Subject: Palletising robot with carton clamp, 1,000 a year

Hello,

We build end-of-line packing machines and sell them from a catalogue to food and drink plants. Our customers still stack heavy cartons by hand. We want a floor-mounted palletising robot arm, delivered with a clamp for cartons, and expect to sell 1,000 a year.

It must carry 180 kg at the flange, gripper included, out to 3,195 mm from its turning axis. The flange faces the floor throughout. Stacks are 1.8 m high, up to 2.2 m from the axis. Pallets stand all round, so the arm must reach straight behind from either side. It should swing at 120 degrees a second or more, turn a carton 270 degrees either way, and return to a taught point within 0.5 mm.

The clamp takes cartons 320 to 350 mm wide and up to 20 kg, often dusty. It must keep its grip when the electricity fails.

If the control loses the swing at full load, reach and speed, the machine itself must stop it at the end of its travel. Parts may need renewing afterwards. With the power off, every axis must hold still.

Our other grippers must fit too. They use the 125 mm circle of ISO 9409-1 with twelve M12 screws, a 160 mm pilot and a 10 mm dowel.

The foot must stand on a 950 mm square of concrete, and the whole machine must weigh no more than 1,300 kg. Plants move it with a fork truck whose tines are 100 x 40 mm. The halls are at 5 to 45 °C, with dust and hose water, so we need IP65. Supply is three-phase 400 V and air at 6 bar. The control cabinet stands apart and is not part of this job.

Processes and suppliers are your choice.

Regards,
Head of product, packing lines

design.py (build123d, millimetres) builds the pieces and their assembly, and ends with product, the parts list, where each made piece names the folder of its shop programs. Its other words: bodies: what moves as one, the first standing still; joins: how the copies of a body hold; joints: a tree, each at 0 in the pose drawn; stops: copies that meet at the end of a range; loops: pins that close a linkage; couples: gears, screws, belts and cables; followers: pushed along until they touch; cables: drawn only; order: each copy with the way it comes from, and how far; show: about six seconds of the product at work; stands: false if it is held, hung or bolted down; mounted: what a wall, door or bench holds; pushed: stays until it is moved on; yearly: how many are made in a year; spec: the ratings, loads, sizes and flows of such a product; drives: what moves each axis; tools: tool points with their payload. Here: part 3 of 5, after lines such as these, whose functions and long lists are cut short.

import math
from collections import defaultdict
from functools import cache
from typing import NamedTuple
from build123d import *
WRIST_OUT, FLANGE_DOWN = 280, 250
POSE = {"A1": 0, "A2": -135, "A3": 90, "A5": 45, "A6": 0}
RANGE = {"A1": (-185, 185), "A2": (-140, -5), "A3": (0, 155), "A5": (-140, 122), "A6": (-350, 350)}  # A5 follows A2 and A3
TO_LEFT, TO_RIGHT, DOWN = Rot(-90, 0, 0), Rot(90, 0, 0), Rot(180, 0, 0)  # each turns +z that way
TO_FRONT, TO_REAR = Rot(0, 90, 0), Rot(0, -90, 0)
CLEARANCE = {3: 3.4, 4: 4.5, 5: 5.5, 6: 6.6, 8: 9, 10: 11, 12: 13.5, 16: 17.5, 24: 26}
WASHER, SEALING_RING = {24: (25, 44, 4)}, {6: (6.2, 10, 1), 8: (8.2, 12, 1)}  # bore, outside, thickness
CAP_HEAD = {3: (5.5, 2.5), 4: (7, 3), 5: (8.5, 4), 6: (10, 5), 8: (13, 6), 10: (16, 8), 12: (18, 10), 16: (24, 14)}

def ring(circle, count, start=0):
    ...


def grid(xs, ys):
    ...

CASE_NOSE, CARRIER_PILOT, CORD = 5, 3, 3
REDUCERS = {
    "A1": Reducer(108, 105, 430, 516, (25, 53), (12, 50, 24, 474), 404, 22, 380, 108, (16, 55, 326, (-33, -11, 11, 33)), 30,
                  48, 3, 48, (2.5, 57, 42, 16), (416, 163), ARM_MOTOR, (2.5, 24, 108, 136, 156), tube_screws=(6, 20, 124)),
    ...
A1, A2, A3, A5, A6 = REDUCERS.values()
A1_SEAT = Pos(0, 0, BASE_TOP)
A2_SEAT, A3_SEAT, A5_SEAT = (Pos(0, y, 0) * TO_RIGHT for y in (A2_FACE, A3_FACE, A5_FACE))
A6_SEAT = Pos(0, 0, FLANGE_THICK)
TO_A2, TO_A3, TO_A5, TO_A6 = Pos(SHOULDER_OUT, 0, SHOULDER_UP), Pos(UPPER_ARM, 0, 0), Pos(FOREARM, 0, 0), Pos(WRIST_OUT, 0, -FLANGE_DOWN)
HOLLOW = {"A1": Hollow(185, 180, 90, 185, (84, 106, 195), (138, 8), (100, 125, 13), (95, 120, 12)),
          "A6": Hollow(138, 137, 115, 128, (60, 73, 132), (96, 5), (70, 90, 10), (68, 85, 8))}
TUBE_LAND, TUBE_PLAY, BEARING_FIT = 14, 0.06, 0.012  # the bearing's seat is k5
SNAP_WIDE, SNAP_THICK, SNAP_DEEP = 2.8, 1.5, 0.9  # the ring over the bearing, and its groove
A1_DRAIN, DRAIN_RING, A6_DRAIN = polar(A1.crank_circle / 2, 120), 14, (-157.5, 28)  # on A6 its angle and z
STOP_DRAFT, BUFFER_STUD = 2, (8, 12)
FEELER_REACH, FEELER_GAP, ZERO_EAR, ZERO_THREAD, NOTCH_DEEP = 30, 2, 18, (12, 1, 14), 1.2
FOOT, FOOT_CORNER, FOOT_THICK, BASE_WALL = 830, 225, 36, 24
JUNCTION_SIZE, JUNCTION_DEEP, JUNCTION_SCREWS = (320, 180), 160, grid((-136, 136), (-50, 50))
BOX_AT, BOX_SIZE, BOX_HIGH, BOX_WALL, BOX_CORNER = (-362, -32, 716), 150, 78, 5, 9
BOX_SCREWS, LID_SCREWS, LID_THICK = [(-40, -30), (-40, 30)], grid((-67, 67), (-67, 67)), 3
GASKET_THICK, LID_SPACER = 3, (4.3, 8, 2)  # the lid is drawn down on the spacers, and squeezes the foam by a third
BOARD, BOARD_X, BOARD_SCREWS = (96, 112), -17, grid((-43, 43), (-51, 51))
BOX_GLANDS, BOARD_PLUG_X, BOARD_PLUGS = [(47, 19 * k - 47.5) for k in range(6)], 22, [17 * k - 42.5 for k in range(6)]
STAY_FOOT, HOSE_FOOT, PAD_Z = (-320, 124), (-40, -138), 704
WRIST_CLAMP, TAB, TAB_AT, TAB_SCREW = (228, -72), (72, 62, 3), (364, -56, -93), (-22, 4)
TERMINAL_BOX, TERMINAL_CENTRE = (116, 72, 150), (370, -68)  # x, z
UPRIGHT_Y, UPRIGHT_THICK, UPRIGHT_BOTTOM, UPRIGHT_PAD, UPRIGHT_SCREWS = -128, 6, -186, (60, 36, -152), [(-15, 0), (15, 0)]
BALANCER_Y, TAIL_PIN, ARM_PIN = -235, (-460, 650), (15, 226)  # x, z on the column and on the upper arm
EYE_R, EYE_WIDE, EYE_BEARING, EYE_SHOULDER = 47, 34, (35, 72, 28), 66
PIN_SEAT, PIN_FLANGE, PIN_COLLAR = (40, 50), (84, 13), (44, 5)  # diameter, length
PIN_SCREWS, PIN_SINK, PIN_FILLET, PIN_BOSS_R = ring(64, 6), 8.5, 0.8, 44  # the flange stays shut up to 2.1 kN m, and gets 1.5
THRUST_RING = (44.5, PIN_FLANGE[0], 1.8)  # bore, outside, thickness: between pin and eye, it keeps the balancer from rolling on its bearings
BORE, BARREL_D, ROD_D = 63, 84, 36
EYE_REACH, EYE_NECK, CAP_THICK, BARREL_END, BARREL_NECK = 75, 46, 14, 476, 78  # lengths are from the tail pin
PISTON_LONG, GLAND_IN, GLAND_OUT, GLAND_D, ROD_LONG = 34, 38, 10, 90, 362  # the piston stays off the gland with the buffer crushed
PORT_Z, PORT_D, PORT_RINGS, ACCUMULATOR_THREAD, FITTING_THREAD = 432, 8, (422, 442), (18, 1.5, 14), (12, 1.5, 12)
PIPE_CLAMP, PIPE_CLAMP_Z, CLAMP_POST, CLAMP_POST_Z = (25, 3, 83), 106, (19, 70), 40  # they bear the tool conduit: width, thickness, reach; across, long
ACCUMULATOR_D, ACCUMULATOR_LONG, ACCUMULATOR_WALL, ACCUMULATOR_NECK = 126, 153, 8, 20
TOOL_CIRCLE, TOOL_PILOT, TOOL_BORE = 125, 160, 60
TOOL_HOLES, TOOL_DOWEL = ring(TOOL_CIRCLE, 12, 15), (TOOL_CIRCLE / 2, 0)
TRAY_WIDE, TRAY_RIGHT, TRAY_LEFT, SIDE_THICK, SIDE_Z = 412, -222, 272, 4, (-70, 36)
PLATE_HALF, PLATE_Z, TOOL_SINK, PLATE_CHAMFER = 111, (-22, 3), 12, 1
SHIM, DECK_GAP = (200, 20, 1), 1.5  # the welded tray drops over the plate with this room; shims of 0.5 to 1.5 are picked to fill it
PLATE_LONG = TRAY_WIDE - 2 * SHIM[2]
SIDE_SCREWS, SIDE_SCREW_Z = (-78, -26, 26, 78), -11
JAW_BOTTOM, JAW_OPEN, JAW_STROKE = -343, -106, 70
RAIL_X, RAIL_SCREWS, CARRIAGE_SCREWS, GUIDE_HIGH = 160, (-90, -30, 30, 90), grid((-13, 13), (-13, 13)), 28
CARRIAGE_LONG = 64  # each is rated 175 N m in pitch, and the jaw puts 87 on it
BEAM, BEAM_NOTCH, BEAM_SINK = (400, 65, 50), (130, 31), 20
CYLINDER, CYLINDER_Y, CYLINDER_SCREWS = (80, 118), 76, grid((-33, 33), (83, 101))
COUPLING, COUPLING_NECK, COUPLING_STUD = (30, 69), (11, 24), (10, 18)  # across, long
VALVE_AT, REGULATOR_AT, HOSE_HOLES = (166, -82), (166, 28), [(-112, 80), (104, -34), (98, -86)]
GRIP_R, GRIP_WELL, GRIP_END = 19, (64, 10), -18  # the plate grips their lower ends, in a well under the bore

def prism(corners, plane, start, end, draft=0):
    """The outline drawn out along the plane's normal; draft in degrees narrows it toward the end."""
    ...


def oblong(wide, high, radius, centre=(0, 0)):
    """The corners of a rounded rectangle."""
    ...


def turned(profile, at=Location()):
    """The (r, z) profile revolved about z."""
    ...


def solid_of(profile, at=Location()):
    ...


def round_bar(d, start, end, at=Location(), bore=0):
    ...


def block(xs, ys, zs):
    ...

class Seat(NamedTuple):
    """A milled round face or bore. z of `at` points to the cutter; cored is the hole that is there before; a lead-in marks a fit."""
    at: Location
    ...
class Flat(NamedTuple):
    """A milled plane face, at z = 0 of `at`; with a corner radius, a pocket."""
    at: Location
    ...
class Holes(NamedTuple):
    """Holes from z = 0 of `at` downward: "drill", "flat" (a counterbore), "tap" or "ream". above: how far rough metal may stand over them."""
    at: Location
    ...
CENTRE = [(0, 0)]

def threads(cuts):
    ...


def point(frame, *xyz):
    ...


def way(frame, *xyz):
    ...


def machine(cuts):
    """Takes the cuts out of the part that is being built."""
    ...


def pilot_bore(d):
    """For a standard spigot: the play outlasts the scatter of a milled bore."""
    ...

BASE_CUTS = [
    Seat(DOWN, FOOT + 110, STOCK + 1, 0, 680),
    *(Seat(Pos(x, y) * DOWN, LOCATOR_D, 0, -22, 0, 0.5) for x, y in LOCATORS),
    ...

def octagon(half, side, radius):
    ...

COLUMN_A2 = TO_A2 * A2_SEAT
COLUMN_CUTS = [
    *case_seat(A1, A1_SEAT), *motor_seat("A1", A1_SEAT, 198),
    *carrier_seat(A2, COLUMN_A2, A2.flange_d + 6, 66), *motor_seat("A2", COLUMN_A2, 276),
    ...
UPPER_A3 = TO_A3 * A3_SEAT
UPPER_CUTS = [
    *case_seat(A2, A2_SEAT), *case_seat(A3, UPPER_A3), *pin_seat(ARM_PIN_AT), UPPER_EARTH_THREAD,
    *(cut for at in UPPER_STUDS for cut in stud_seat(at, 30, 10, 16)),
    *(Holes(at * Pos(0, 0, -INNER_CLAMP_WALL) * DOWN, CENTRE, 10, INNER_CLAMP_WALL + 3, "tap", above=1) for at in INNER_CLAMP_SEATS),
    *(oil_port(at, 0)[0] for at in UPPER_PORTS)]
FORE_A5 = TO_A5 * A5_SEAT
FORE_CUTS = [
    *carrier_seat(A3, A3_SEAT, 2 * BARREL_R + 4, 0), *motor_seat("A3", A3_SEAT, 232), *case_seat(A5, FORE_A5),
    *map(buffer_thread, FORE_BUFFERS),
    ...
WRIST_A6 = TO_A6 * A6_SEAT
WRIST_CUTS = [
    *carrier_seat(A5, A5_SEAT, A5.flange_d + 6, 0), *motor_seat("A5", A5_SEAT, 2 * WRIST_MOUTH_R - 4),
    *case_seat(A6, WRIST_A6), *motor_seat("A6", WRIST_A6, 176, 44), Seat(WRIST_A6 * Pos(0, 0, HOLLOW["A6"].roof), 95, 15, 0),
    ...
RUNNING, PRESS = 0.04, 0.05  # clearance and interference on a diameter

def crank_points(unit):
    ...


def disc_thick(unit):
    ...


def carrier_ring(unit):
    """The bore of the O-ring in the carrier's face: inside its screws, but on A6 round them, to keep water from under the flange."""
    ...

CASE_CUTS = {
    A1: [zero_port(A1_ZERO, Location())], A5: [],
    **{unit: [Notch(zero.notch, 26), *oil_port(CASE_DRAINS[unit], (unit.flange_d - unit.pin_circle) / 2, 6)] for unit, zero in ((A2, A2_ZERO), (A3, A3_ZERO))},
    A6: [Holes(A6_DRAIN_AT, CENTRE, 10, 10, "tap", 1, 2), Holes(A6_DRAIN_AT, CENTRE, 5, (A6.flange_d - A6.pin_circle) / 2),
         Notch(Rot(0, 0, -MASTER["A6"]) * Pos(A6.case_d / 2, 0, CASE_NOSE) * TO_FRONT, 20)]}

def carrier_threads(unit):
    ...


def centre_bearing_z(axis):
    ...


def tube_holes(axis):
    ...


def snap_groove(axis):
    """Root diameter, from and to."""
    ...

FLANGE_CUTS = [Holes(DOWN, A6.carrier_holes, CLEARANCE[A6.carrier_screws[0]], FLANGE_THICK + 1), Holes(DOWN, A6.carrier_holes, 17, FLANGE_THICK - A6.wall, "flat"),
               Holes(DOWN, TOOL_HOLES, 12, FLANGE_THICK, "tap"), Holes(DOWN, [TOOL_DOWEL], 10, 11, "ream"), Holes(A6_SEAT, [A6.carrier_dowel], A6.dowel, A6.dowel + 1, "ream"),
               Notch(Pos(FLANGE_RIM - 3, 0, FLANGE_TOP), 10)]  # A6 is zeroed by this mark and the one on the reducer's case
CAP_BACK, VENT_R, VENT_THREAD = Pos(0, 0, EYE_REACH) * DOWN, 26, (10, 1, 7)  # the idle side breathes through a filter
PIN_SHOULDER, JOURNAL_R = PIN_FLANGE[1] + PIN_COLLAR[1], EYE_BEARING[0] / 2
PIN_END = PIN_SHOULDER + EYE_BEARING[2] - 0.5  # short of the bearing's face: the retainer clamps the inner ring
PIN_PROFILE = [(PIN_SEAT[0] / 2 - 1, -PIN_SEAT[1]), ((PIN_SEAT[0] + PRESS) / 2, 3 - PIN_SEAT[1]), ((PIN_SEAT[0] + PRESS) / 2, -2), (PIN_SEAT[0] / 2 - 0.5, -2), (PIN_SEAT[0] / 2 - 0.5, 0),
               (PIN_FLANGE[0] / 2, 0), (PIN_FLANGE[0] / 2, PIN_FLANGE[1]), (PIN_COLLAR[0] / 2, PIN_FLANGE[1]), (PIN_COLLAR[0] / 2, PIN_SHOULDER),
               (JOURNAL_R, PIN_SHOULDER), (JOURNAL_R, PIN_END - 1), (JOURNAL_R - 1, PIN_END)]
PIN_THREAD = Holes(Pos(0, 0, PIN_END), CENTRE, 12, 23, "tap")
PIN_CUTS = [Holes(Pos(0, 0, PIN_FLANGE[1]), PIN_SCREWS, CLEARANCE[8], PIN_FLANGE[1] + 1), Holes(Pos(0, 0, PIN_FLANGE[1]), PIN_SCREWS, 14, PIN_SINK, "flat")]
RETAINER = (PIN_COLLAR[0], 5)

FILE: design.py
def make_balancer_pin():
    with BuildPart() as part:
        with BuildSketch(Plane.XZ) as section:
            Polygon((0, -PIN_SEAT[1]), *PIN_PROFILE, (0, PIN_END), align=None)
            corners = [(PIN_COLLAR[0] / 2, PIN_FLANGE[1]), (JOURNAL_R, PIN_SHOULDER)]
            fillet([v for v in section.vertices() if any(math.dist((v.X, v.Y), corner) < 0.01 for corner in corners)], PIN_FILLET)
        revolve(axis=Axis.Z)
        machine([PIN_THREAD, *PIN_CUTS])
    return part.part


def make_thrust_ring():
    """The chamfer leads it on to the pin's collar, and clears the fillet there."""
    bore, outside, thick = THRUST_RING
    with BuildPart() as part:
        with BuildSketch():
            Circle(outside / 2)
            Circle(bore / 2, mode=Mode.SUBTRACT)
        extrude(amount=thick)
        chamfer(part.faces().sort_by(Axis.Z)[0].inner_wires()[0].edges(), PIN_FILLET)
    return part.part


def make_eye_bearing(inner):
    """The inner ring, or the outer ring with its rollers and seals."""
    half, race = EYE_BEARING[2] / 2, PIN_COLLAR[0] / 2 + 0.5 + RUNNING * (not inner)
    seat = [(JOURNAL_R + 1, half), (JOURNAL_R, half - 1), (JOURNAL_R, 1 - half), (JOURNAL_R + 1, -half)] if inner else [(EYE_BEARING[1] / 2, z) for z in (half, -half)]
    with BuildPart() as part:
        add(turned([*seat, (race, -half), (race, 3 - half), (race + 2.5, 0), (race, half - 3), (race, half)]))
    return part.part


def make_pin_retainer():
    with BuildPart() as part:
        with BuildSketch():
            Circle(RETAINER[0] / 2)
            Circle(CLEARANCE[12] / 2, mode=Mode.SUBTRACT)
        extrude(amount=RETAINER[1])
    return part.part


def spanner_hexagon(across, start, high):
    with BuildSketch(Plane.XY.offset(start)) as sketch:
        RegularPolygon(across / 2, 6, major_radius=False)
    extrude(sketch.sketch, high)


def make_accumulator():
    """A welded steel ball with a diaphragm: oil below it, nitrogen above."""
    (d, _, long), middle, top = ACCUMULATOR_THREAD, ACCUMULATOR_NECK + ACCUMULATOR_LONG / 2, ACCUMULATOR_NECK + ACCUMULATOR_LONG
    with BuildPart() as part:
        with BuildSketch(Plane.XZ):
            with Locations((0, middle)):
                SlotOverall(ACCUMULATOR_LONG, ACCUMULATOR_D, 90)
            Polygon((0, -long), (d / 2, -long), (d / 2, 0), (18, 0), (18, top + 8), (11, top + 8), (11, top + 20), (0, top + 20), align=None)
            with Locations((0, middle)):
                SlotOverall(ACCUMULATOR_LONG - 2 * ACCUMULATOR_WALL, ACCUMULATOR_D - 2 * ACCUMULATOR_WALL, 90, mode=Mode.SUBTRACT)
            split(bisect_by=Plane.YZ)
        revolve(axis=Axis.Z)
        spanner_hexagon(41, 2, 14)
        add(round_bar(PORT_D, -long, 35), mode=Mode.SUBTRACT)
    return part.part


def make_gauge():
    d, _, long = FITTING_THREAD
    with BuildPart() as part:
        add(solid_of([(d / 2, -long), (d / 2, 0), (9, 0), (9, 9), (20, 11), (20, 31), (18, 31), (18, 30)]))
        spanner_hexagon(19, 0.5, 7)
    return part.part


def make_filling_valve():
    d, _, long = FITTING_THREAD
    with BuildPart() as part:
        add(solid_of([(d / 2, -long), (d / 2, 0), (9, 0), (9, 10), (8, 10), (8, 29), (6, 31)]))
        spanner_hexagon(19, 0.5, 10)
    return part.part


def make_breather():
    d, _, long = VENT_THREAD
    with BuildPart() as part:
        add(solid_of([(d / 2, -long), (d / 2, 0), (6, 0), (6, 12), (4.5, 14)]))
        spanner_hexagon(13, 0, 5)
        add(round_bar(7, -long, 11), mode=Mode.SUBTRACT)
        add([round_bar(3, -7, 7, Pos(0, 0, 8.5) * across) for across in (TO_LEFT, TO_FRONT)], mode=Mode.SUBTRACT)
    return part.part


# ================================================================ bent sheet
class Sheet(NamedTuple):
    """A strip bent along y. path: the corners of its middle line in x, z."""
    thick: float
    wide: float
    path: list
    holes: list = ()  # leg, distance from its first corner, y, diameter
    end_radius: float = 2

    def place(self, leg, along, y):
        """On the face that lies up when the strip is flat."""
        a, b = (Vector(x, 0, z) for x, z in self.path[leg:leg + 2])
        run = (b - a).normalized()
        return Plane(a + run * along + Vector(0, y, 0), run, run.cross(Vector(0, 1, 0))).offset(self.thick / 2).location

    @property
    def radius(self):
        return self.thick if self.thick < 3 else 1.5 * self.thick


def folded(sheet):
    with BuildPart() as part:
        with BuildLine(Plane.XZ) as middle:
            FilletPolyline(*sheet.path, radius=sheet.radius + sheet.thick / 2)
        with BuildSketch(Plane(sheet.place(0, 0, 0) * Pos(0, 0, -sheet.thick / 2) * TO_FRONT)):
            Rectangle(sheet.thick, sheet.wide)
        sweep(path=middle.wire())
        ends = [Vector(x, side * sheet.wide / 2, z) for x, z in (sheet.path[0], sheet.path[-1]) for side in (-1, 1)]
        fillet([e for e in part.edges() if any((e.center() - end).length < 0.01 for end in ends)], sheet.end_radius)
        for leg, along, y, size in sheet.holes:
            with BuildSketch(Plane(sheet.place(leg, along, y))):
                Circle(size / 2)
        if sheet.holes:
            extrude(amount=-sheet.thick, mode=Mode.SUBTRACT)
    return part.part


# ================================================================ cast boxes, each shut by a flat lid on a foam gasket
BOX_FLOOR = 6


def tub_skin(size, high):
    return prism(oblong(*size, BOX_CORNER), Plane.XY, high + 3, -3, 1.2)


def tub_room(size, high, posts):
    """One pocket, round the posts (x, y, r) for the lid's screws."""
    with BuildPart() as room:
        add(prism(oblong(size[0] - 2 * BOX_WALL, size[1] - 2 * BOX_WALL, 6), Plane.XY, high + 4, BOX_FLOOR, 1.6))
        add([prism([post], Plane.XY, BOX_FLOOR - 1, high + 5, 1.6) for post in posts], mode=Mode.SUBTRACT)
    return room.solid()


def tub_faces(size, high):
    return [Flat(at, (size[0] + 10, size[1] + 10), 4) for at in (DOWN, Pos(0, 0, high))]


def gasket(size, window, screw_holes):
    with BuildPart() as part:
        with BuildSketch():
            RectangleRounded(*size, BOX_CORNER)
            Polygon(*window, align=None, mode=Mode.SUBTRACT)
            with Locations(screw_holes):
                Circle(LID_SPACER[1] / 2, mode=Mode.SUBTRACT)
        extrude(amount=GASKET_THICK)
    return part.part


# ---------------------------------------------------------------- junction box: the sockets sit in its lid, and every line leaves its floor by a gland
SOCKETS = {"Motor socket": (-72, 112, 130), "Data socket": (8, 48, 70)}  # place, cut-out and screw pitch of sizes 24B and 6B
SOCKET_WIDE, SOCKET_PITCH, SOCKET_HIGH, TOOL_INLETS = 35, 32, 28, [(80, -32), (80, 32)]
J_THICK, J_LID_SCREWS, J_WINDOW = 2.5, grid((-152, -51, 51, 152), (-82, 82)), [corner[:2] for corner in oblong(288, 148, 0)]
J_GLANDS = {"A1": (20, -72, 0), "A2": (20, -72, -40), "A3": (20, -72, 40), "A5": (16, -42, 20), "A6": (16, -42, -20), "data": (12, 8, 10),
            "tool": (16, *TOOL_INLETS[0]), "air": (16, *TOOL_INLETS[1]), "earth": (12, -102, 0)}  # thread, x, y
EARTH_STUD, EARTH_TERMINAL = (-128, -10), (16, 10, 10)
JUNCTION_CUTS = [*tub_faces(JUNCTION_SIZE, JUNCTION_DEEP), *(Holes(DOWN, [(x, -y)], d, BOX_FLOOR + 4, "tap", 1.5) for d, x, y in J_GLANDS.values()),
                 Holes(DOWN, JUNCTION_SCREWS, CLEARANCE[8], BOX_FLOOR + 2), Holes(Pos(0, 0, BOX_FLOOR + 1), JUNCTION_SCREWS, 16, 2, "flat"),
                 Holes(Pos(0, 0, JUNCTION_DEEP), J_LID_SCREWS, 4, 10, "tap")]


def socket_screws(x, pitch):
    return grid((x - SOCKET_PITCH / 2, x + SOCKET_PITCH / 2), (-pitch / 2, pitch / 2))


@cache
def junction_box_rooms():
    return [tub_room(JUNCTION_SIZE, JUNCTION_DEEP, [(x + math.copysign(2, x), y + math.copysign(2, y), 14) for x, y in J_LID_SCREWS])]


def make_junction_box():
    with BuildPart() as part:
        add(tub_skin(JUNCTION_SIZE, JUNCTION_DEEP))
        add(junction_box_rooms(), mode=Mode.SUBTRACT)
        machine(JUNCTION_CUTS)
    return part.part


def make_junction_lid():
    with BuildPart() as part:
        with BuildSketch():
            RectangleRounded(*JUNCTION_SIZE, BOX_CORNER)
            with Locations(J_LID_SCREWS + [hole for x, _, pitch in SOCKETS.values() for hole in socket_screws(x, pitch)]):
                Circle(CLEARANCE[4] / 2, mode=Mode.SUBTRACT)
            with Locations(TOOL_INLETS):
                Circle(16.5 / 2, mode=Mode.SUBTRACT)
            with Locations(EARTH_STUD):
                Circle(CLEARANCE[8] / 2, mode=Mode.SUBTRACT)
            for x, long, _ in SOCKETS.values():
                with Locations((x, 0)):
                    RectangleRounded(SOCKET_WIDE, long, 3, mode=Mode.SUBTRACT)
        extrude(amount=J_THICK)
    return part.part


def make_junction_gasket():
    return gasket(JUNCTION_SIZE, J_WINDOW, J_LID_SCREWS)


def earth_terminal(long):
    return Pos(0, (long - EARTH_TERMINAL[1]) / 2 - 1, -16 - EARTH_TERMINAL[2] / 2)


def make_socket(long, pitch):
    """A bulkhead housing with its contact insert, earth terminal and locking lever."""
    with BuildPart() as part:
        with BuildSketch():
            RectangleRounded(SOCKET_WIDE + 8, pitch + 10, 4)
            with GridLocations(SOCKET_PITCH, pitch, 2, 2):
                Circle(CLEARANCE[4] / 2, mode=Mode.SUBTRACT)
        extrude(amount=4)
        add([prism(oblong(SOCKET_WIDE + 8, long + 8, 5), Plane.XY, 4, SOCKET_HIGH), prism(oblong(SOCKET_WIDE - 2, long - 2, 3), Plane.XY, -16, 0)])
        add(block((SOCKET_WIDE / 2, SOCKET_WIDE / 2 + 16), (-long / 3, long / 3), (12, 20)))
        with Locations(earth_terminal(long)):
            Box(*EARTH_TERMINAL)
        add(prism(oblong(SOCKET_WIDE, long, 3), Plane.XY, SOCKET_HIGH - 8, SOCKET_HIGH), mode=Mode.SUBTRACT)
        with BuildSketch(Plane.XY.offset(SOCKET_HIGH - 8)):
            with GridLocations(10, 10, 3, long // 10):
                Circle(1.5)
        extrude(amount=6)
    return part.part


# ---------------------------------------------------------------- converter box
BOX_PLAN, STAY_AT = (BOX_SIZE, BOX_SIZE), Pos(42, BOX_SIZE / 2 - 1.5, 60) * TO_LEFT
BOX_CUTS = [*tub_faces(BOX_PLAN, BOX_HIGH),
            Holes(DOWN, [(x, -y) for x, y in BOX_GLANDS], 12, BOX_FLOOR + 1, "tap", 1.5), Holes(DOWN, BOX_SCREWS, CLEARANCE[6], BOX_FLOOR + 2),
            Holes(Pos(0, 0, BOX_FLOOR + 1), BOX_SCREWS, 14, 2, "flat"), Holes(Pos(0, 0, BOX_HIGH), LID_SCREWS, 4, 10, "tap"),
            Holes(Pos(BOARD_X, 0, BOX_FLOOR + 1), BOARD_SCREWS, 8, 2, "flat"), Holes(Pos(BOARD_X, 0, 0) * DOWN, BOARD_SCREWS, 3, BOX_FLOOR - 1, "tap"),
            Flat(STAY_AT, (34, 2 * BOX_HIGH), 3), Holes(STAY_AT, CENTRE, 5, 9, "tap")]


@cache
def converter_box_skin():
    return tub_skin(BOX_PLAN, BOX_HIGH)


@cache
def converter_box_rooms():
    """With the rib that keeps the stay's thread blind."""
    with BuildPart() as room:
        add(tub_room(BOX_PLAN, BOX_HIGH, [(x * 1.03, y * 1.03, 11) for x, y in LID_SCREWS]))
        add(prism([(STAY_AT.position.X, BOX_SIZE / 2 - 7, 9)], Plane.XY, BOX_HIGH + 5, BOX_FLOOR - 1, -1.6), mode=Mode.SUBTRACT)
    return [room.solid()]


def make_converter_box():
    with BuildPart() as part:
        add(converter_box_skin())
        add(converter_box_rooms(), mode=Mode.SUBTRACT)
        machine(BOX_CUTS)
    return part.part


def make_converter_lid():
    with BuildPart() as part:
        with BuildSketch():
            RectangleRounded(BOX_SIZE, BOX_SIZE, BOX_CORNER)
            with Locations(LID_SCREWS):
                Circle(CLEARANCE[4] / 2, mode=Mode.SUBTRACT)
        extrude(amount=LID_THICK)
    return part.part


GASKET_WINDOW = [corner[:2] for corner in octagon(BOX_SIZE / 2 - BOX_WALL, 52, 0)]


def make_lid_gasket():
    return gasket(BOX_PLAN, GASKET_WINDOW, LID_SCREWS)


BOARD_THICK = 1.6


def make_converter_board():
    with BuildPart() as part:
        with BuildSketch():
            Rectangle(*BOARD)
            with Locations(BOARD_SCREWS):
                Circle(1.6, mode=Mode.SUBTRACT)
        extrude(amount=BOARD_THICK)
    return part.part


STRIP, BRACKET_THICK, GROMMET = 2.5, 4, 30
STAY_RUN, STAY_RISE = STAY_FOOT[1] - BOX_AT[1] - STAY_AT.position.Y - STRIP / 2, BOX_AT[2] + STAY_AT.position.Z - PAD_Z - STRIP / 2
BOX_STAY = Sheet(STRIP, 30, [(-STAY_RUN, STAY_RISE + 12), (-STAY_RUN, STAY_RISE - 22), (-24, 0), (22, 0)], [(0, 12, 0, CLEARANCE[5]), (2, 24, 0, CLEARANCE[6])], end_radius=5)
HOSE_BRACKET = Sheet(BRACKET_THICK, 44, [(-18, 0), (20, 0), (20, 28), (84, 28)], [(0, 18, 0, CLEARANCE[6]), (2, 38, 0, GROMMET)], end_radius=8)


def make_box_stay():
    return folded(BOX_STAY)


def make_hose_bracket():
    return folded(HOSE_BRACKET)


# ================================================================ gripper
# At 5 bar the jaws press with 880 N on 24 kg of cartons, 302 to 372 wide. At full reach and speed these pull 340 N outward, 410 N with their weight;
# the rubber faces hold 1,400 N at a friction of 0.8, and 880 N on dusty board.
CLAMP_BAR, JAW_PAD, JAW_PAD_CORNER = 5, (176, 220, 3), 8
JAW_PAD_Z = JAW_BOTTOM + 5 + JAW_PAD[1] / 2
DECK, PANEL, PANEL_RIB, PANEL_GAP, DECK_RETURN = 4, 4, 28, 2, 45  # the return stiffens the lip that bears the fixed jaw
DECK_Z, DECK_EDGE, LIP_Y, LIP_Z = PLATE_Z[1] - DECK / 2, PLATE_HALF + DECK_GAP, TRAY_LEFT - DECK / 2, SIDE_Z[0] + DECK / 2
PANEL_XS = [side * (TRAY_WIDE + 2 * SIDE_THICK + PANEL_GAP) / 4 for side in (-1, 1)]
PANEL_HALF = PANEL_XS[1] - (PANEL_GAP + PANEL) / 2
BEAM_TOP = PLATE_Z[0] - GUIDE_HIGH
BEAM_Y, BEAM_FACE, ROD_Z = JAW_OPEN + BEAM[1] / 2, JAW_OPEN + BEAM[1] - BEAM_NOTCH[1], PLATE_Z[0] - CYLINDER[0] / 2
# A panel's top edge bears on its seat and its lower screws pull beside the ribs, so that the ribs carry the moment.
JAW_ROWS, BEAM_ROWS, UPPER_SCREW_X, RIB_SCREW_IN = (-30, -48), (BEAM_TOP - 12, BEAM_TOP - 40), 19, 21
TERMINAL_SCREWS = (-40, 40)


def panel_screws(half, rows):
    return [(side * x, z) for x, z in zip((UPPER_SCREW_X, half - RIB_SCREW_IN), rows) for side in (-1, 1)]


def jaw_panel(half, top, rows):
    """A channel that stands upright; its y runs up from the middle of its height."""
    path = [(-half, PANEL_RIB), (-half, PANEL / 2), (half, PANEL / 2), (half, PANEL_RIB)]
    return Sheet(PANEL, top - JAW_BOTTOM, path, [(1, half + x, z - (top + JAW_BOTTOM) / 2, CLEARANCE[8]) for x, z in panel_screws(half, rows)])


MOVING_HALF = PANEL_HALF - 5
FIXED_JAW, MOVING_JAW = jaw_panel(PANEL_HALF, 0, JAW_ROWS), jaw_panel(MOVING_HALF, BEAM_TOP + 6, BEAM_ROWS)
FIXED_SCREWS, MOVING_SCREWS = ([(x + dx, z) for x in PANEL_XS for dx, z in panel_screws(*jaw)] for jaw in ((PANEL_HALF, JAW_ROWS), (MOVING_HALF, BEAM_ROWS)))
LEFT_DECK = Sheet(DECK, TRAY_WIDE, [(DECK_EDGE + DECK / 2, 30), (DECK_EDGE + DECK / 2, DECK_Z), (LIP_Y, DECK_Z), (LIP_Y, LIP_Z), (LIP_Y - DECK_RETURN, LIP_Z)],
                  [(2, DECK_Z - z, x, CLEARANCE[8]) for x, z in FIXED_SCREWS])
RIGHT_DECK = Sheet(DECK, TRAY_WIDE, [(TRAY_RIGHT + DECK / 2, SIDE_Z[1]), (TRAY_RIGHT + DECK / 2, DECK_Z), (-DECK_EDGE, DECK_Z)])


def make_left_deck():
    return folded(LEFT_DECK)


def make_right_deck():
    return folded(RIGHT_DECK)


def make_upright():
    """Carries the terminal box beside the wrist."""
    (wide, _, high), (x, z), foot = TERMINAL_BOX, TERMINAL_CENTRE, UPRIGHT_PAD[2]
    with BuildPart() as part:
        with BuildSketch() as sketch:
            left = WRIST_OUT - UPRIGHT_PAD[0] / 2
            Polygon((left, UPRIGHT_BOTTOM), (x + wide / 2, UPRIGHT_BOTTOM), (x + wide / 2, z + high / 2), (x - wide / 2, z + high / 2), (x - wide / 2, foot + 20), (left, foot + 20), align=None)
            fillet(sketch.vertices(), 12)
            with Locations([(x, z + dz) for dz in TERMINAL_SCREWS] + [(WRIST_OUT + dx, foot) for dx, _ in UPRIGHT_SCREWS]):
                Circle(CLEARANCE[6] / 2, mode=Mode.SUBTRACT)
        extrude(amount=UPRIGHT_THICK)
    return part.part


def make_label_tab():
    with BuildPart() as part:
        with BuildSketch():
            RectangleRounded(*TAB[:2], 4)
            with Locations(TAB_SCREW):
                Circle(CLEARANCE[5] / 2, mode=Mode.SUBTRACT)
        extrude(amount=TAB[2])
    return part.part


def make_fixed_jaw():
    return folded(FIXED_JAW)


def make_moving_jaw():
    return folded(MOVING_JAW)


def make_jaw_pad():
    with BuildPart() as part:
        with BuildSketch():
            RectangleRounded(*JAW_PAD[:2], JAW_PAD_CORNER)
        extrude(amount=JAW_PAD[2])
    return part.part


def make_side_plate():
    with BuildPart() as part:
        with BuildSketch():
            with Locations(((TRAY_LEFT + TRAY_RIGHT) / 2, sum(SIDE_Z) / 2)):
                RectangleRounded(TRAY_LEFT - TRAY_RIGHT, SIDE_Z[1] - SIDE_Z[0], 3)
            with Locations(grid(SIDE_SCREWS, [SIDE_SCREW_Z])):
                Circle(CLEARANCE[8] / 2, mode=Mode.SUBTRACT)
        extrude(amount=SIDE_THICK)
    return part.part


def make_tray_shim():
    """Slotted, so that it slips in over the loose screws."""
    long, high, thick = SHIM
    with BuildPart() as part:
        with BuildSketch():
            RectangleRounded(long, high, 2)
            with Locations(grid(SIDE_SCREWS, [-high / 2])):
                SlotCenterToCenter(high, CLEARANCE[8], 90, mode=Mode.SUBTRACT)
        extrude(amount=thick)
    return part.part


PLATE_TOP, PLATE_UNDER = Pos(0, 0, PLATE_Z[1]), Pos(0, 0, PLATE_Z[0]) * Rot(0, 180, 0)
FITTING_SCREWS = [(0, -16), (0, 16)]
GRIPS = Holes(Pos(0, 0, -GRIP_WELL[1]), ring(2 * GRIP_R, 2, -90), 12, -PLATE_Z[0] - GRIP_WELL[1], "tap", 1.5)
PLATE_CUTS = [Seat(PLATE_TOP, pilot_bore(TOOL_PILOT), 0, -PLATE_Z[1], 0, 0.5), Seat(Location(), GRIP_WELL[0], 0, -GRIP_WELL[1]), GRIPS,
              Holes(Location(), TOOL_HOLES, CLEARANCE[12], 1 - PLATE_Z[0]), Holes(Location(), [TOOL_DOWEL], 10, 11, "ream"),
              Holes(PLATE_TOP, HOSE_HOLES, 24, PLATE_Z[1] - PLATE_Z[0] + 0.5, "flat"),
              Holes(PLATE_TOP, [(x + dx, y + dy) for x, y in (VALVE_AT, REGULATOR_AT) for dx, dy in FITTING_SCREWS], 4, 10, "tap"),
              Holes(PLATE_UNDER, grid((-RAIL_X, RAIL_X), RAIL_SCREWS), 4, 9, "tap"), Holes(PLATE_UNDER, CYLINDER_SCREWS, 6, 13, "tap"),
              *(Holes(Rot(0, 0, turn) * Pos(PLATE_LONG / 2, 0, SIDE_SCREW_Z) * TO_FRONT, grid([0], SIDE_SCREWS), 8, 19, "tap") for turn in (0, 180)),
              Holes(PLATE_UNDER, TOOL_HOLES, 20, TOOL_SINK, "flat")]


def make_gripper_plate():
    with BuildPart() as part:
        with BuildSketch(Plane.XY.offset(PLATE_Z[0])):
            Rectangle(PLATE_LONG, 2 * PLATE_HALF)
        extrude(amount=PLATE_Z[1] - PLATE_Z[0])
        chamfer(part.edges().group_by(Axis.Z)[-1], PLATE_CHAMFER)
        machine(PLATE_CUTS)
    return part.part


BEAM_UNDER = Pos(0, BEAM_Y, BEAM_TOP - BEAM[2]) * DOWN
BEAM_SCREWS = [(x + dx, dy) for x in (-RAIL_X, RAIL_X) for dx, dy in CARRIAGE_SCREWS]
COUPLING_AT = Pos(0, BEAM_FACE, ROD_Z) * TO_LEFT
BEAM_CUTS = [Holes(BEAM_UNDER, BEAM_SCREWS, CLEARANCE[4], BEAM[2] + 0.5), Holes(BEAM_UNDER, BEAM_SCREWS, 8, BEAM_SINK, "flat"),
             Holes(Pos(0, JAW_OPEN, 0) * TO_RIGHT, MOVING_SCREWS, 8, 18, "tap"),
             Flat(COUPLING_AT, (BEAM_NOTCH[0], 2 * BEAM[2]), BEAM_NOTCH[1], 10), Holes(COUPLING_AT, CENTRE, COUPLING_STUD[0], COUPLING_STUD[1] + 3, "tap")]


def make_jaw_beam():
    with BuildPart() as part:
        with Locations((0, BEAM_Y, BEAM_TOP - BEAM[2] / 2)):
            Box(*BEAM)
        machine(BEAM_CUTS)
    return part.part


def make_guide_rail():
    with BuildPart() as part:
        Box(15, 2 * PLATE_HALF - 4, 15, align=(Align.CENTER, Align.CENTER, Align.MIN))
        with Locations((-7.5, 0, 9), (7.5, 0, 9)):
            Box(4, 2 * PLATE_HALF, 4, mode=Mode.SUBTRACT)
        with Locations([(0, y, 15) for y in RAIL_SCREWS]):
            CounterBoreHole(CLEARANCE[4] / 2, 3.75, 5.5)
    return part.part


CARRIAGE_THREADS = Holes(Pos(0, 0, GUIDE_HIGH), CARRIAGE_SCREWS, 4, 7, "tap")


def make_guide_carriage():
    with BuildPart() as part:
        add(block((-17, 17), (-CARRIAGE_LONG / 2, CARRIAGE_LONG / 2), (4.3, GUIDE_HIGH)))
        add(block((-7.53, 7.53), (-CARRIAGE_LONG / 2, CARRIAGE_LONG / 2), (0, 15.03)), mode=Mode.SUBTRACT)
        with Locations((-7.5, 0, 9), (7.5, 0, 9)):
            Box(3.94, CARRIAGE_LONG, 3.94)
        machine([CARRIAGE_THREADS])
    return part.part


AIR_BORE, AIR_ROD, AIR_CAP = 50, 16, 16
CLAMP_FORCE = round(CLAMP_BAR / 10 * math.pi * (AIR_BORE ** 2 - AIR_ROD ** 2) / 4, -1)
AIR_PORTS = (AIR_CAP + 2, CYLINDER[1] - AIR_CAP - 2)
REED_SWITCHES = [(CYLINDER[1] + end * JAW_STROKE) / 2 for end in (-1, 1)]  # sunk in the side away from the ports, by the piston at its two ends


def make_air_cylinder():
    """z runs from the rod's end to the back; y is up."""
    side, long = CYLINDER
    with BuildPart() as part:
        with BuildSketch():
            RectangleRounded(side, side, 2)
        extrude(amount=long)
        add([round_bar(AIR_BORE, AIR_CAP, long - AIR_CAP), round_bar(AIR_ROD, 0, AIR_CAP)], mode=Mode.SUBTRACT)
        add([round_bar(CLEARANCE[6], -side, side, Pos(x, 0, y - CYLINDER_Y) * TO_LEFT) for x, y in CYLINDER_SCREWS], mode=Mode.SUBTRACT)
        add([round_bar(4, 0, side, Pos(0, 0, z) * TO_REAR) for z in AIR_PORTS], mode=Mode.SUBTRACT)
    return part.part


AIR_ROD_END = BEAM_FACE + COUPLING[1] - CYLINDER_Y
COUPLING_THREAD = Holes(Pos(0, 0, COUPLING[1]), CENTRE, 12, 23, "tap")


def make_rod_coupling():
    """Its stud floats in the body on a ball and a cross slide, which are drawn as one"""
    (d, long), (neck, start), (stud, deep) = COUPLING, COUPLING_NECK, COUPLING_STUD
    with BuildPart() as part:
        add([round_bar(stud, -deep, 0), solid_of([(d / 2 - 2, start), (d / 2, start + 2), (d / 2, long - 14), (d / 2 - 2, long - 12)])])
        spanner_hexagon(neck, 0, start)
        spanner_hexagon(19, long - 12, 12)
        machine([COUPLING_THREAD])
    return part.part


def make_air_piston():
    rod, bore = (AIR_ROD - 0.06) / 2, (AIR_BORE - 0.06) / 2
    with BuildPart() as part:
        add(solid_of([(6, AIR_ROD_END - 20), (6, AIR_ROD_END), (rod, AIR_ROD_END), (rod, AIR_CAP), (bore, AIR_CAP), (bore, CYLINDER[1] - AIR_CAP - JAW_STROKE)]))
    return part.part


FITTING_HIGH = 28
VALVE_SOCKET = Holes(Pos(13, -54, 18) * TO_FRONT, CENTRE, 8, 9, "tap", 1)


def make_valve():
    with BuildPart() as part:
        add([block((-17, 17), (-26, 26), (0, FITTING_HIGH)), block((-13, 13), (-66, -26), (2, 34)), block((-50, -17), (-18, 18), (2, 24))])
        machine([VALVE_SOCKET])
        machine([Holes(Pos(0, 0, FITTING_HIGH), FITTING_SCREWS, CLEARANCE[4], FITTING_HIGH, "flat")])
    return part.part


VALVE_PLUG_AT, VALVE_LEAD = PLATE_TOP * Pos(*VALVE_AT) * Pos(VALVE_SOCKET.at.position), (-8, 0, 22)


def make_valve_plug():
    with BuildPart() as part:
        add([prism(oblong(16, 22, 3, (8, 0)), Plane.XY, -12, 29), round_bar(8, -7, 0, TO_FRONT), round_bar(10, VALVE_LEAD[0], 0, Pos(0, 0, VALVE_LEAD[2]) * TO_FRONT)])
    return part.part


def make_regulator():
    with BuildPart() as part:
        add([prism(oblong(40, 44, 5), Plane.XY, 0, FITTING_HIGH), solid_of([(10, FITTING_HIGH), (10, 46), (8, 50)]), round_bar(14, -36, 36, Pos(10, 0, 14) * TO_LEFT)])
        machine([Holes(Pos(0, 0, FITTING_HIGH), FITTING_SCREWS, CLEARANCE[4], FITTING_HIGH, "flat")])
    return part.part


TERMINAL_CLAMP = Pos(-TERMINAL_BOX[0] / 2, -TERMINAL_BOX[1] / 2, 52) * TO_REAR
TERMINAL_THREADS = [Holes(TO_LEFT, grid([0], TERMINAL_SCREWS), 6, 8, "tap"), Holes(TERMINAL_CLAMP, CENTRE, 10, 14, "tap")]
TERMINAL_OUTLETS, TERMINAL_INLET_Z, TERMINAL_LID = [(-30, -29), (-30, -43)], -30, 18


def make_terminal_box():
    wide, deep, high = TERMINAL_BOX
    with BuildPart() as part:
        add(prism(oblong(wide, high, 8), Plane.XZ, 0, deep))
        fillet(part.faces().sort_by(Axis.Y)[0].edges(), 4)
        add(prism(oblong(wide - 17, high - 6, 5, (5.5, 0)), Plane.XZ, 13, deep - 3), mode=Mode.SUBTRACT)
        with BuildSketch(Plane.XZ.offset(deep - TERMINAL_LID)):
            RectangleRounded(wide + 2, high + 2, 9)
            RectangleRounded(wide - 2, high - 2, 7, mode=Mode.SUBTRACT)
        extrude(amount=1, mode=Mode.SUBTRACT)
        with BuildSketch(Plane.XZ.offset(deep)):  # the lid's four sunk screws
            with GridLocations(wide - 22, high - 22, 2, 2):
                Circle(5)
                Circle(4, mode=Mode.SUBTRACT)
                Rectangle(9, 1.2)
        extrude(amount=-1.5, mode=Mode.SUBTRACT)
        machine([*TERMINAL_THREADS, Holes(Pos(0, 0, high / 2), TERMINAL_OUTLETS, 10, 4, "flat"),
                 Holes(Pos(-wide / 2, 0, TERMINAL_INLET_Z) * TO_REAR, [(0, y) for _, y in TERMINAL_OUTLETS], 10, 15, "flat")])
    return part.part


# ================================================================ small bought parts
TOOL_CONDUIT, ARM_CONDUIT, CLAMP_HIGH, TWIN_PITCH = 46, 34, 42, 50


def make_conduit_clamp(*conduits):
    """A hinged ring for each conduit, on a foot with an M10 stud; the conduits run along x."""
    with BuildPart() as part:
        with BuildSketch(Plane.YZ):
            Rectangle(24, CLAMP_HIGH, align=(Align.CENTER, Align.MIN))
            for mode, wall in ((Mode.ADD, 9), (Mode.SUBTRACT, 1)):
                for k, d in enumerate(conduits):
                    with Locations((-k * TWIN_PITCH, CLAMP_HIGH)):
                        Circle(d / 2 + wall, mode=mode)
        extrude(amount=12, both=True)
        add(round_bar(10, -13, 0))
    return part.part


BRANCH_ROOM = (46, 16, 84)  # where the cables part: across, from, to
BRANCH_LONG, BRANCH_BORE, BRANCH_AT = 92, 22, Pos(-58, -TWIN_PITCH, CLAMP_HIGH) * Rot(0, 0, -60) * TO_FRONT


def make_branch_clamp():
    """A twin holder with a Y-piece, by which the A3 motor's cables leave the conduit."""
    run, (room, start, end) = Pos(0, -TWIN_PITCH, CLAMP_HIGH) * TO_REAR, BRANCH_ROOM
    with BuildPart() as part:
        add([make_conduit_clamp(TOOL_CONDUIT, ARM_CONDUIT), round_bar(ARM_CONDUIT + 9, 0, BRANCH_LONG, run), round_bar(BRANCH_BORE + 6, 0, 44, BRANCH_AT)])
        add(round_bar(room + 5, start - 2.5, end + 2.5, run))
        add([round_bar(ARM_CONDUIT + 2, 0, BRANCH_LONG, run), round_bar(room, start, end, run), round_bar(BRANCH_BORE, 0, 44, BRANCH_AT)], mode=Mode.SUBTRACT)
    return part.part


PIPE_CLAMP_THREAD, POST_THREAD = (Holes(at, CENTRE, 10, 16, "tap") for at in (Pos(0, PIPE_CLAMP[2], 0) * TO_LEFT, Pos(0, 0, CLAMP_POST[1])))


def make_pipe_clamp():
    """Two shells and the two screws that draw them shut, as one"""
    wide, thick, reach = PIPE_CLAMP
    with BuildPart() as part:
        with BuildSketch():
            Circle(BARREL_D / 2 + thick)
            Rectangle(BARREL_D + 44, 3 * thick)
            Circle(BARREL_D / 2, mode=Mode.SUBTRACT)
        extrude(amount=wide / 2, both=True)
        add([round_bar(20, BARREL_D / 2 + 1, reach, TO_LEFT), *(round_bar(10, -10, 10, Pos(at) * TO_LEFT) for at in ring(BARREL_D + 26, 2))])
        machine([PIPE_CLAMP_THREAD])
    return part.part


def make_clamp_post():
    with BuildPart() as part:
        add(round_bar(10, -15, 0))
        spanner_hexagon(CLAMP_POST[0], 0, CLAMP_POST[1])
        machine([POST_THREAD])
    return part.part


def make_buffer(d, thick):
    stud, long = BUFFER_STUD
    with BuildPart() as part:
        add(solid_of([(stud / 2, -long), (stud / 2, 0), (d / 2, 0), (d / 2, thick - 2), (d / 2 - 2, thick)]))
    return part.part


def make_ring(bore, outside, thick):
    with BuildPart() as part:
        add(round_bar(outside, 0, thick, bore=bore))
    return part.part


def make_lock_nut(d):
    across, body, high = {4: (7, 3.2, 5), 8: (13, 6.8, 9.2)}[d]
    with BuildPart() as part:
        with BuildSketch():
            RegularPolygon(across / 2, 6, major_radius=False)
        extrude(amount=body)
        add(round_bar(0.94 * across, body, high))
        add(round_bar(d, 0, high), mode=Mode.SUBTRACT)
    return part.part


ANCHOR_LONG = FOOT_THICK - 2 + WASHER[24][2]


def make_anchor_bolt():
    """Drawn down to the floor, in whose anchor it ends"""
    with BuildPart() as part:
        add(round_bar(24, -ANCHOR_LONG, 0))
        spanner_hexagon(36, 0, 15)
    return part.part


LUG_PALM, LUG_END = 2.5, (-32, 0, 6.5)


def make_earth_lug():
    with BuildPart() as part:
        add([prism([(0, 0, 8), (-7, 0, 4.5)], Plane.XY, 0, LUG_PALM), round_bar(8.5, LUG_END[0], -8, Pos(0, 0, LUG_END[2]) * TO_FRONT)])
        add(round_bar(8.4, 0, LUG_PALM), mode=Mode.SUBTRACT)
    return part.part


def make_grease_nipple():
    with BuildPart() as part:
        add(solid_of([(3, -5), (3, 4), (2.3, 6), (3.25, 8), (2, 10)]))
        with BuildSketch(Plane.XY.offset(0.5)):
            RegularPolygon(3.5, 6, major_radius=False)
        extrude(amount=3)
    return part.part


def hex_socket(top, across, deep):
    with BuildSketch(Plane.XY.offset(top)) as sketch:
        RegularPolygon(across / 2, 6, major_radius=False)
    extrude(sketch.sketch, -deep, mode=Mode.SUBTRACT)


def make_oil_plug(d, long):
    with BuildPart() as part:
        add(solid_of([(d / 2 - 1, 1 - long), (d / 2, 2 - long), (d / 2, 1)]))
        hex_socket(1, d / 2, long / 2)
    return part.part


def make_zero_cartridge():
    """With its cap on, and its sprung feeler drawn back."""
    d, _, long = ZERO_THREAD
    with BuildPart() as part:
        add(solid_of([(0.2, -FEELER_REACH), (1.5, 2 - FEELER_REACH), (1.5, 4 - FEELER_REACH), (4.5, 4 - FEELER_REACH), (4.5, -long), (d / 2, -long), (d / 2, 0),
                      (9, 0), (9, 20), (7, 22)]))
        spanner_hexagon(19, 0, 6)
    return part.part


def make_cap_screw(d, long):
    head, key = CAP_HEAD[d]
    with BuildPart() as part:
        add(solid_of([(d / 2 - 0.5, -long), (d / 2, 0.5 - long), (d / 2, 0), (head / 2, 0), (head / 2, 0.9 * d), (head / 2 - 0.1 * d, d)]))
        hex_socket(d, key, 0.55 * d)
    return part.part


def make_button_screw(d, long):
    head, key = {4: (7.6, 2.5), 5: (9.5, 3), 6: (10.5, 4), 8: (14, 5)}[d]
    with BuildPart() as part:
        with BuildSketch(Plane.XZ):
            with BuildLine():
                Polyline((0.36 * d + 0.4, 0.55 * d), (0, 0.55 * d), (0, -long), (d / 2 - 0.5, -long), (d / 2, 0.5 - long), (d / 2, 0), (head / 2, 0), (head / 2, 0.08 * d))
                RadiusArc((head / 2, 0.08 * d), (0.36 * d + 0.4, 0.55 * d), -0.6 * head)
            make_face()
        revolve(axis=Axis.Z)
        hex_socket(0.55 * d, key, 0.33 * d)
    return part.part

def make_dowel(d):
    with BuildPart() as part:
        add(solid_of([(0.4 * d, 0), (d / 2, d / 10), (d / 2, 1.9 * d), (0.4 * d, 2 * d)]))
    return part.part


def make_o_ring(bore, cord):
    with BuildPart() as part:
        Torus((bore + cord) / 2, cord / 2)
    return part.part


def make_gland(d):
    top = {12: 22, 16: 25, 20: 28}[d]
    with BuildPart() as part:
        add(solid_of([(d / 2, -8), (d / 2, 5.5), (d / 2 + 2.4, 5.5), (d / 2 + 2.4, top - 6), (d / 2, top)]))
        with BuildSketch():
            RegularPolygon(d / 2 + 1.5, 6, major_radius=False)
        extrude(amount=3.5)
        add(round_bar(d - 5, -8, top), mode=Mode.SUBTRACT)
    return part.part


def make_grommet():
    r = GROMMET / 2
    with BuildPart() as part:
        add(turned([(r - 4, 2), (r + 2, 2), (r + 3, 0), (r, 0), (r, -BRACKET_THICK), (r + 1.5, -BRACKET_THICK), (r - 0.5, -BRACKET_THICK - 3), (r - 4, -BRACKET_THICK - 3)]))
    return part.part


GLAND_NUT, EARTH_NUT = (16, 20, 4), (8, 13, 6.8)


def make_nut(d, across, high):
    with BuildPart() as part:
        with BuildSketch():
            RegularPolygon(across / 2, 6, major_radius=False)
            Circle(d / 2, mode=Mode.SUBTRACT)
        extrude(amount=high)
    return part.part


SPACER = 12


def make_spacer():
    with BuildPart() as part:
        with BuildSketch():
            RegularPolygon(2.75, 6, major_radius=False)
        extrude(amount=SPACER)
        add(round_bar(3, -4.5, 0))
        add(round_bar(3, SPACER - 8, SPACER), mode=Mode.SUBTRACT)
    return part.part


# ================================================================ where everything goes
FRAME = {"base": Rot(0, 0, 180)}  # the robot faces -x
FRAME["column"] = FRAME["base"] * Rot(0, 0, -POSE["A1"])
FRAME["upper arm"] = FRAME["column"] * TO_A2 * Rot(0, POSE["A2"], 0)
FRAME["forearm"] = FRAME["upper arm"] * TO_A3 * Rot(0, POSE["A3"], 0)
FRAME["wrist"] = FRAME["forearm"] * TO_A5 * Rot(0, POSE["A5"], 0)
FRAME["gripper"] = FRAME["jaw"] = FRAME["wrist"] * TO_A6 * Rot(0, 0, -POSE["A6"])
LEFT = Vector(way(FRAME["column"], 0, 1, 0))
TAIL_EYE = Vector(point(FRAME["column"], TAIL_PIN[0], BALANCER_Y, TAIL_PIN[1]))
ARM_EYE = Vector(point(FRAME["upper arm"], ARM_PIN[0], BALANCER_Y, ARM_PIN[1]))
FRAME["balancer"] = Plane(TAIL_EYE, (ARM_EYE - TAIL_EYE).cross(LEFT), ARM_EYE - TAIL_EYE).location
FRAME["balancer rod"] = FRAME["balancer"] * Pos(0, 0, (ARM_EYE - TAIL_EYE).length - EYE_REACH - ROD_LONG)
LINKS = {  # the body that holds each reducer's carrier, and the body that holds its case, with the reducer's place on each
    "A1": (("base", A1_SEAT), ("column", A1_SEAT)), "A2": (("column", COLUMN_A2), ("upper arm", A2_SEAT)),
    "A3": (("forearm", A3_SEAT), ("upper arm", UPPER_A3)), "A5": (("wrist", A5_SEAT), ("forearm", FORE_A5)),
    "A6": (("gripper", A6_SEAT), ("wrist", WRIST_A6))}
CHAIN = ["base", "column", "upper arm", "forearm", "wrist", "gripper"]

ORANGE, BLACK, STAINLESS, STEEL = "#f25c0c paint", "#1b1b1d paint", "stainless steel 304", "steel"
pieces, places, bodies = {}, defaultdict(list), defaultdict(list, base=[])
joints, couples, drives, joins = [], [], [], []


def made(name, material, finish, listed=()):
    pieces[name] = {"folder": name.lower().replace(" ", "_"), "material": material, "finish": finish, **({"threads": list(listed)} if listed else {})}
    return name


def bought(name, what, finish=None, grams=None, listed=(), **more):
    words = {"bought": what, "finish": finish, "grams": grams and round(grams), "threads": list(listed), **more}
    pieces[name] = {key: value for key, value in words.items() if value}
    return name


def fit(piece, body, *where, frame=None):
    """Places copies of a piece on a body, and gives their names."""
    names = [f"{piece}-{len(places[piece]) + k + 1}" for k in range(len(where))]
    places[piece] += [FRAME[frame or body] * at for at in where]
    bodies[body] += names
    return names


def put(names, body, at, travel):
    """A step of assembly that comes down the z of `at`; up it, if travel is negative."""
    return {"put": names, "from": way(FRAME[body] * at, 0, 0, travel), "travel": abs(travel)}


def round_corner(step, rise):
    """The step, for a piece that first comes down (or up, if rise is negative) into a hollow."""
    return {"put": step["put"], "path": [[step["travel"] * v for v in step["from"]], [0, 0, rise]]}


def mount(piece, body, where, travel):
    return put(fit(piece, body, *where), body, where[0], travel)


def group(name, steps, body, at, travel):
    return [{"group": name, "steps": steps}, put(["@" + name], body, at, travel)]


def spots(at, points, z=0):
    return [at * Pos(x, y, z) for x, y in points]


def screws(d, long, body, where, finish=None, deep=0):
    """Class 12.9 on the reducers and the balancer's pins. Threads without a lock nut are set with locking sealant, but for the earth screws."""
    return mount(bought(f"Screw M{d}x{long}" + " painted" * bool(finish), f"ISO4762 M{d}x{long}", finish), body, where, long + deep + 5)


def buttons(d, long, body, where):
    return mount(bought(f"Button screw M{d}x{long}", f"ISO7380 M{d}x{long}", STAINLESS), body, where, long + 5)


def lock_nuts(d, body, where, travel=12):
    return mount(bought(f"Lock nut M{d}", f"ISO10511 M{d}", STAINLESS), body, where, travel)


def sealing_ring(d):
    return bought(f"Sealing ring {d}", f"copper washer DIN 7603 A {d} x {SEALING_RING[d][1]}", "copper", material="copper")


def dowel(d, body, at):
    """Half of it stands out of the face z = 0 of `at`."""
    return mount(bought(f"Dowel {d}x{2 * d}", f"ISO2338 {d}x{2 * d}"), body, [at * Pos(0, 0, -d)], 2 * d)


def o_ring(bore, cord, body, at, travel):
    return mount(bought(f"O-ring {bore:g}x{cord}", f"ORING {bore:g}x{cord}", material="rubber NBR"), body, [at], travel)


def lip_seal(size, body, at, travel):
    """Its back lies at z = 0 of `at`, and its lip faces the oil."""
    name = bought("Lip seal {}x{}x{}".format(*size), "radial shaft seal DIN 3760 A {}x{}x{} FKM".format(*size), "#4a2c20 rubber", size[1] * size[2] / 22, material="rubber FKM")
    step = put(fit(name, body, at * DOWN), body, at, travel)
    joins.append([step["put"][0], CASTING[body], "press"])
    return step


def hinge(name, on, moves, at, **more):
    joints.append({"name": name, "type": "hinge", "on": on, "moves": moves, "at": point(at, 0, 0, 0), "axis": way(at, 0, 0, 1), **more})


def couple(follows, drive, ratio, between, **more):
    couples.append({"follows": follows, "drive": drive, "ratio": ratio, "between": between, **more})


CASTING = {body: fit(made(name, material, finish, threads(cuts)), body, Location())[0] for body, name, material, finish, cuts in (
    ("base", "Base", "ductile iron", BLACK, BASE_CUTS), ("column", "Column", "ductile iron", ORANGE, COLUMN_CUTS),
    ("upper arm", "Upper arm", "ductile iron", ORANGE, UPPER_CUTS), ("forearm", "Forearm", "aluminium A356", ORANGE, FORE_CUTS),
    ("wrist", "Wrist housing", "aluminium A356", ORANGE, WRIST_CUTS), ("gripper", "Tool flange", "alloy steel 42CrMo4", "blackened steel", FLANGE_CUTS))}


def tube_steps(axis):
    """The tube gets its O-ring, is pressed in on the bench, where a sleeve backs the centre bearing's inner ring, and is screwed to the carrier."""
    body, at = LINKS[axis][0]
    tube = fit(made(f"{axis} cable tube", "steel C45", "blackened steel"), body, at)
    snap = mount(bought(f"{axis} snap ring", f"snap ring for a {HOLLOW[axis].bearing[0]} shaft, a clip of flat spring wire {SNAP_WIDE} x {SNAP_THICK}", "blackened steel", material="spring steel", flexible=True),
                 body, [at * Pos(0, 0, snap_groove(axis)[1])], 50)
    joins.extend([[f"{axis} centre bearing-1", *tube, "press"], [*snap["put"], *tube, "snap"]])
    return [*group(f"{axis} tube", [{"put": tube}, o_ring(REDUCERS[axis].bore - 5, CORD, body, at * Pos(0, 0, TUBE_LAND / 2), 200)], body, at, -200),
            screws(*REDUCERS[axis].tube_screws[:2], body, [at * hole for hole in tube_holes(axis).places()]), snap]


def fit_reducer(axis):
    """The joint, and the reducer's parts with their motions. Gives the steps that ready it with its O-rings and its cable tube."""
    unit, ((carrier_body, seat), (case_body, case_at)) = REDUCERS[axis], LINKS[axis]
    on, moves = sorted((carrier_body, case_body), key=CHAIN.index)
    world, (d0, d1) = FRAME[carrier_body] * seat, unit.discs
    hinge(axis, on, moves, world * Pos(0, 0, unit.length / 2) * DOWN, range=[end - POSE[axis] for end in RANGE[axis]])
    what = f"{'hollow ' * bool(unit.offset)}two-stage cycloidal reducer, {unit.flange_d} flange, with main bearings"
    part = lambda name, share, finish=STEEL, **more: bought(f"{axis} {name}", what, finish, 1000 * unit.kg * share, **more)
    case = fit(part("reducer case", 0.34, BLACK if unit is A1 else ORANGE, listed=threads(CASE_CUTS[unit])), case_body, case_at)
    carrier = fit(part("reducer carrier", 0.31, listed=threads(carrier_threads(unit))), carrier_body, seat)
    rest = fit(part("main bearing", 0.025), case_body, case_at * Pos(0, 0, d0 - unit.section), case_at * Pos(0, 0, d1))
    rest += fit(part("output seal", 0.003, "#4a2c20 rubber", material="rubber FKM"), case_body, case_at * Pos(0, 0, CASE_NOSE))
    cranks, discs = [], []
    for k, (x, y) in enumerate(crank_points(unit), 1):
        name = f"{axis} crank {k}"
        cranks += fit(part("crankshaft", 0.02), name, seat * Pos(x, y), frame=carrier_body)
        hinge(name, carrier_body, name, world * Pos(x, y, d1))
    for k, (side, z) in enumerate(((1, d0 + 0.1), (-1, d1 - 0.1 - disc_thick(unit))), 1):
        name = f"{axis} disc {k}"
        discs += fit(part("cycloid disc", 0.1), name, seat * Pos(side * unit.throw, 0, z) * Rot(0, 0, 90 - 90 * side), frame=carrier_body)
        hinge(name, f"{axis} crank 1", name, world * Pos(unit.crank_circle / 2 + side * unit.throw, 0, z + disc_thick(unit) / 2))
    if moves == carrier_body:  # the cranks turn the carrier
        for k, crank in enumerate(cranks, 1):
            couple(f"{axis} crank {k}", axis, unit.pins, [crank, carrier[0]], unit=True)
        for k, disc in enumerate(discs, 1):
            couple(f"{axis} disc {k}", f"{axis} crank 1", -1, [disc, cranks[0]], unit=True)
    else:  # the discs turn the case
        for k, disc in enumerate(discs, 1):
            couple(f"{axis} disc {k}", axis, unit.pins, [disc, case[0]], unit=True)
        for k, crank in enumerate(cranks, 1):
            couple(f"{axis} crank {k}", f"{axis} disc 1", -1, [crank, discs[0]], unit=True)
    if unit.offset:
        name = f"{axis} centre gear"
        rest += fit(part("centre gear", 0.08), name, seat, frame=carrier_body)
        rest += fit(part("centre bearing", {"A1": 0.003, "A6": 0.009}[axis]), carrier_body, seat * Pos(0, 0, centre_bearing_z(axis)))
        hinge(name, carrier_body, name, world * Pos(0, 0, unit.offset[4] - 8))
        couple(name, f"{axis} crank 1", -unit.gears[2] / unit.gears[1], [f"{name}-1", cranks[0]])
    return group(f"{axis} reducer", [
        {"put": case + carrier + rest + cranks + discs}, *(tube_steps(axis) if unit.offset else []),
        *([o_ring(DRAIN_RING, CORD, carrier_body, seat * Pos(*A1_DRAIN, 0.4 * CORD), -20)] if unit is A1 else []),
        o_ring(unit.case_d - 5, CORD, case_body, case_at * Pos(0, 0, unit.length - 10), 80),
        o_ring(carrier_ring(unit), CORD, carrier_body, seat * Pos(0, 0, 0.4 * CORD), -20)], case_body, case_at, -unit.chamber[1] - 20)


def case_steps(axis):
    """The reducer goes into the casting that holds its case."""
    unit, (body, at) = REDUCERS[axis], LINKS[axis][1]
    pin = dowel(unit.dowel, body, at * Pos(*unit.case_dowel, unit.flange[1]) * DOWN)
    joins.append([pin["put"][0], CASTING[body], "press"])
    return [pin, *fit_reducer(axis), screws(*unit.case_screws[:2], body, spots(at * Pos(0, 0, unit.flange[0]) * DOWN, unit.case_holes), None if unit is A1 else ORANGE)]


def carrier_dowel(axis):
    unit, (body, at) = REDUCERS[axis], LINKS[axis][0]
    pin = dowel(unit.dowel, body, at * Pos(*unit.carrier_dowel))
    joins.append([pin["put"][0], CASTING[body], "press"])
    return pin


def carrier_screws(axis):
    unit, (body, at) = REDUCERS[axis], LINKS[axis][0]
    (d, long), face = unit.carrier_screws[:2], at * Pos(0, 0, -unit.wall) * DOWN
    plates = [face * Rot(0, 0, 90 * k) for k in range(4)]
    spread = [mount(made(f"{axis} screw plate", "wear steel 450 HB", "blackened steel"), body, plates, 20)] if unit.plate[1] else []
    return [*spread, screws(d, long, body, spots(face, unit.carrier_holes, unit.plate[1]))]


def hollow_steps(axis, collar, *ready):
    """The tube's seal and the reducer go in; then the base or the tool flange comes up to the carrier. ready: steps on that piece beforehand."""
    ((body, at), (housing, housing_at)), hollow = LINKS[axis], HOLLOW[axis]
    seal = lip_seal(hollow.seal, housing, housing_at * Pos(0, 0, REDUCERS[axis].chamber[1] + hollow.seal[2] + 1), -140)
    joins.append([f"{collar}-1", f"{axis} cable tube-1", "snap"])
    return [seal, *case_steps(axis), *group(f"{axis} seat", [{"put": [CASTING[body]]}, carrier_dowel(axis), *ready], body, at, -80), *carrier_screws(axis),
            mount(made(collar, "acetal (POM)", "black plastic"), body, [at * Pos(0, 0, hollow.tube[2])], 30)]
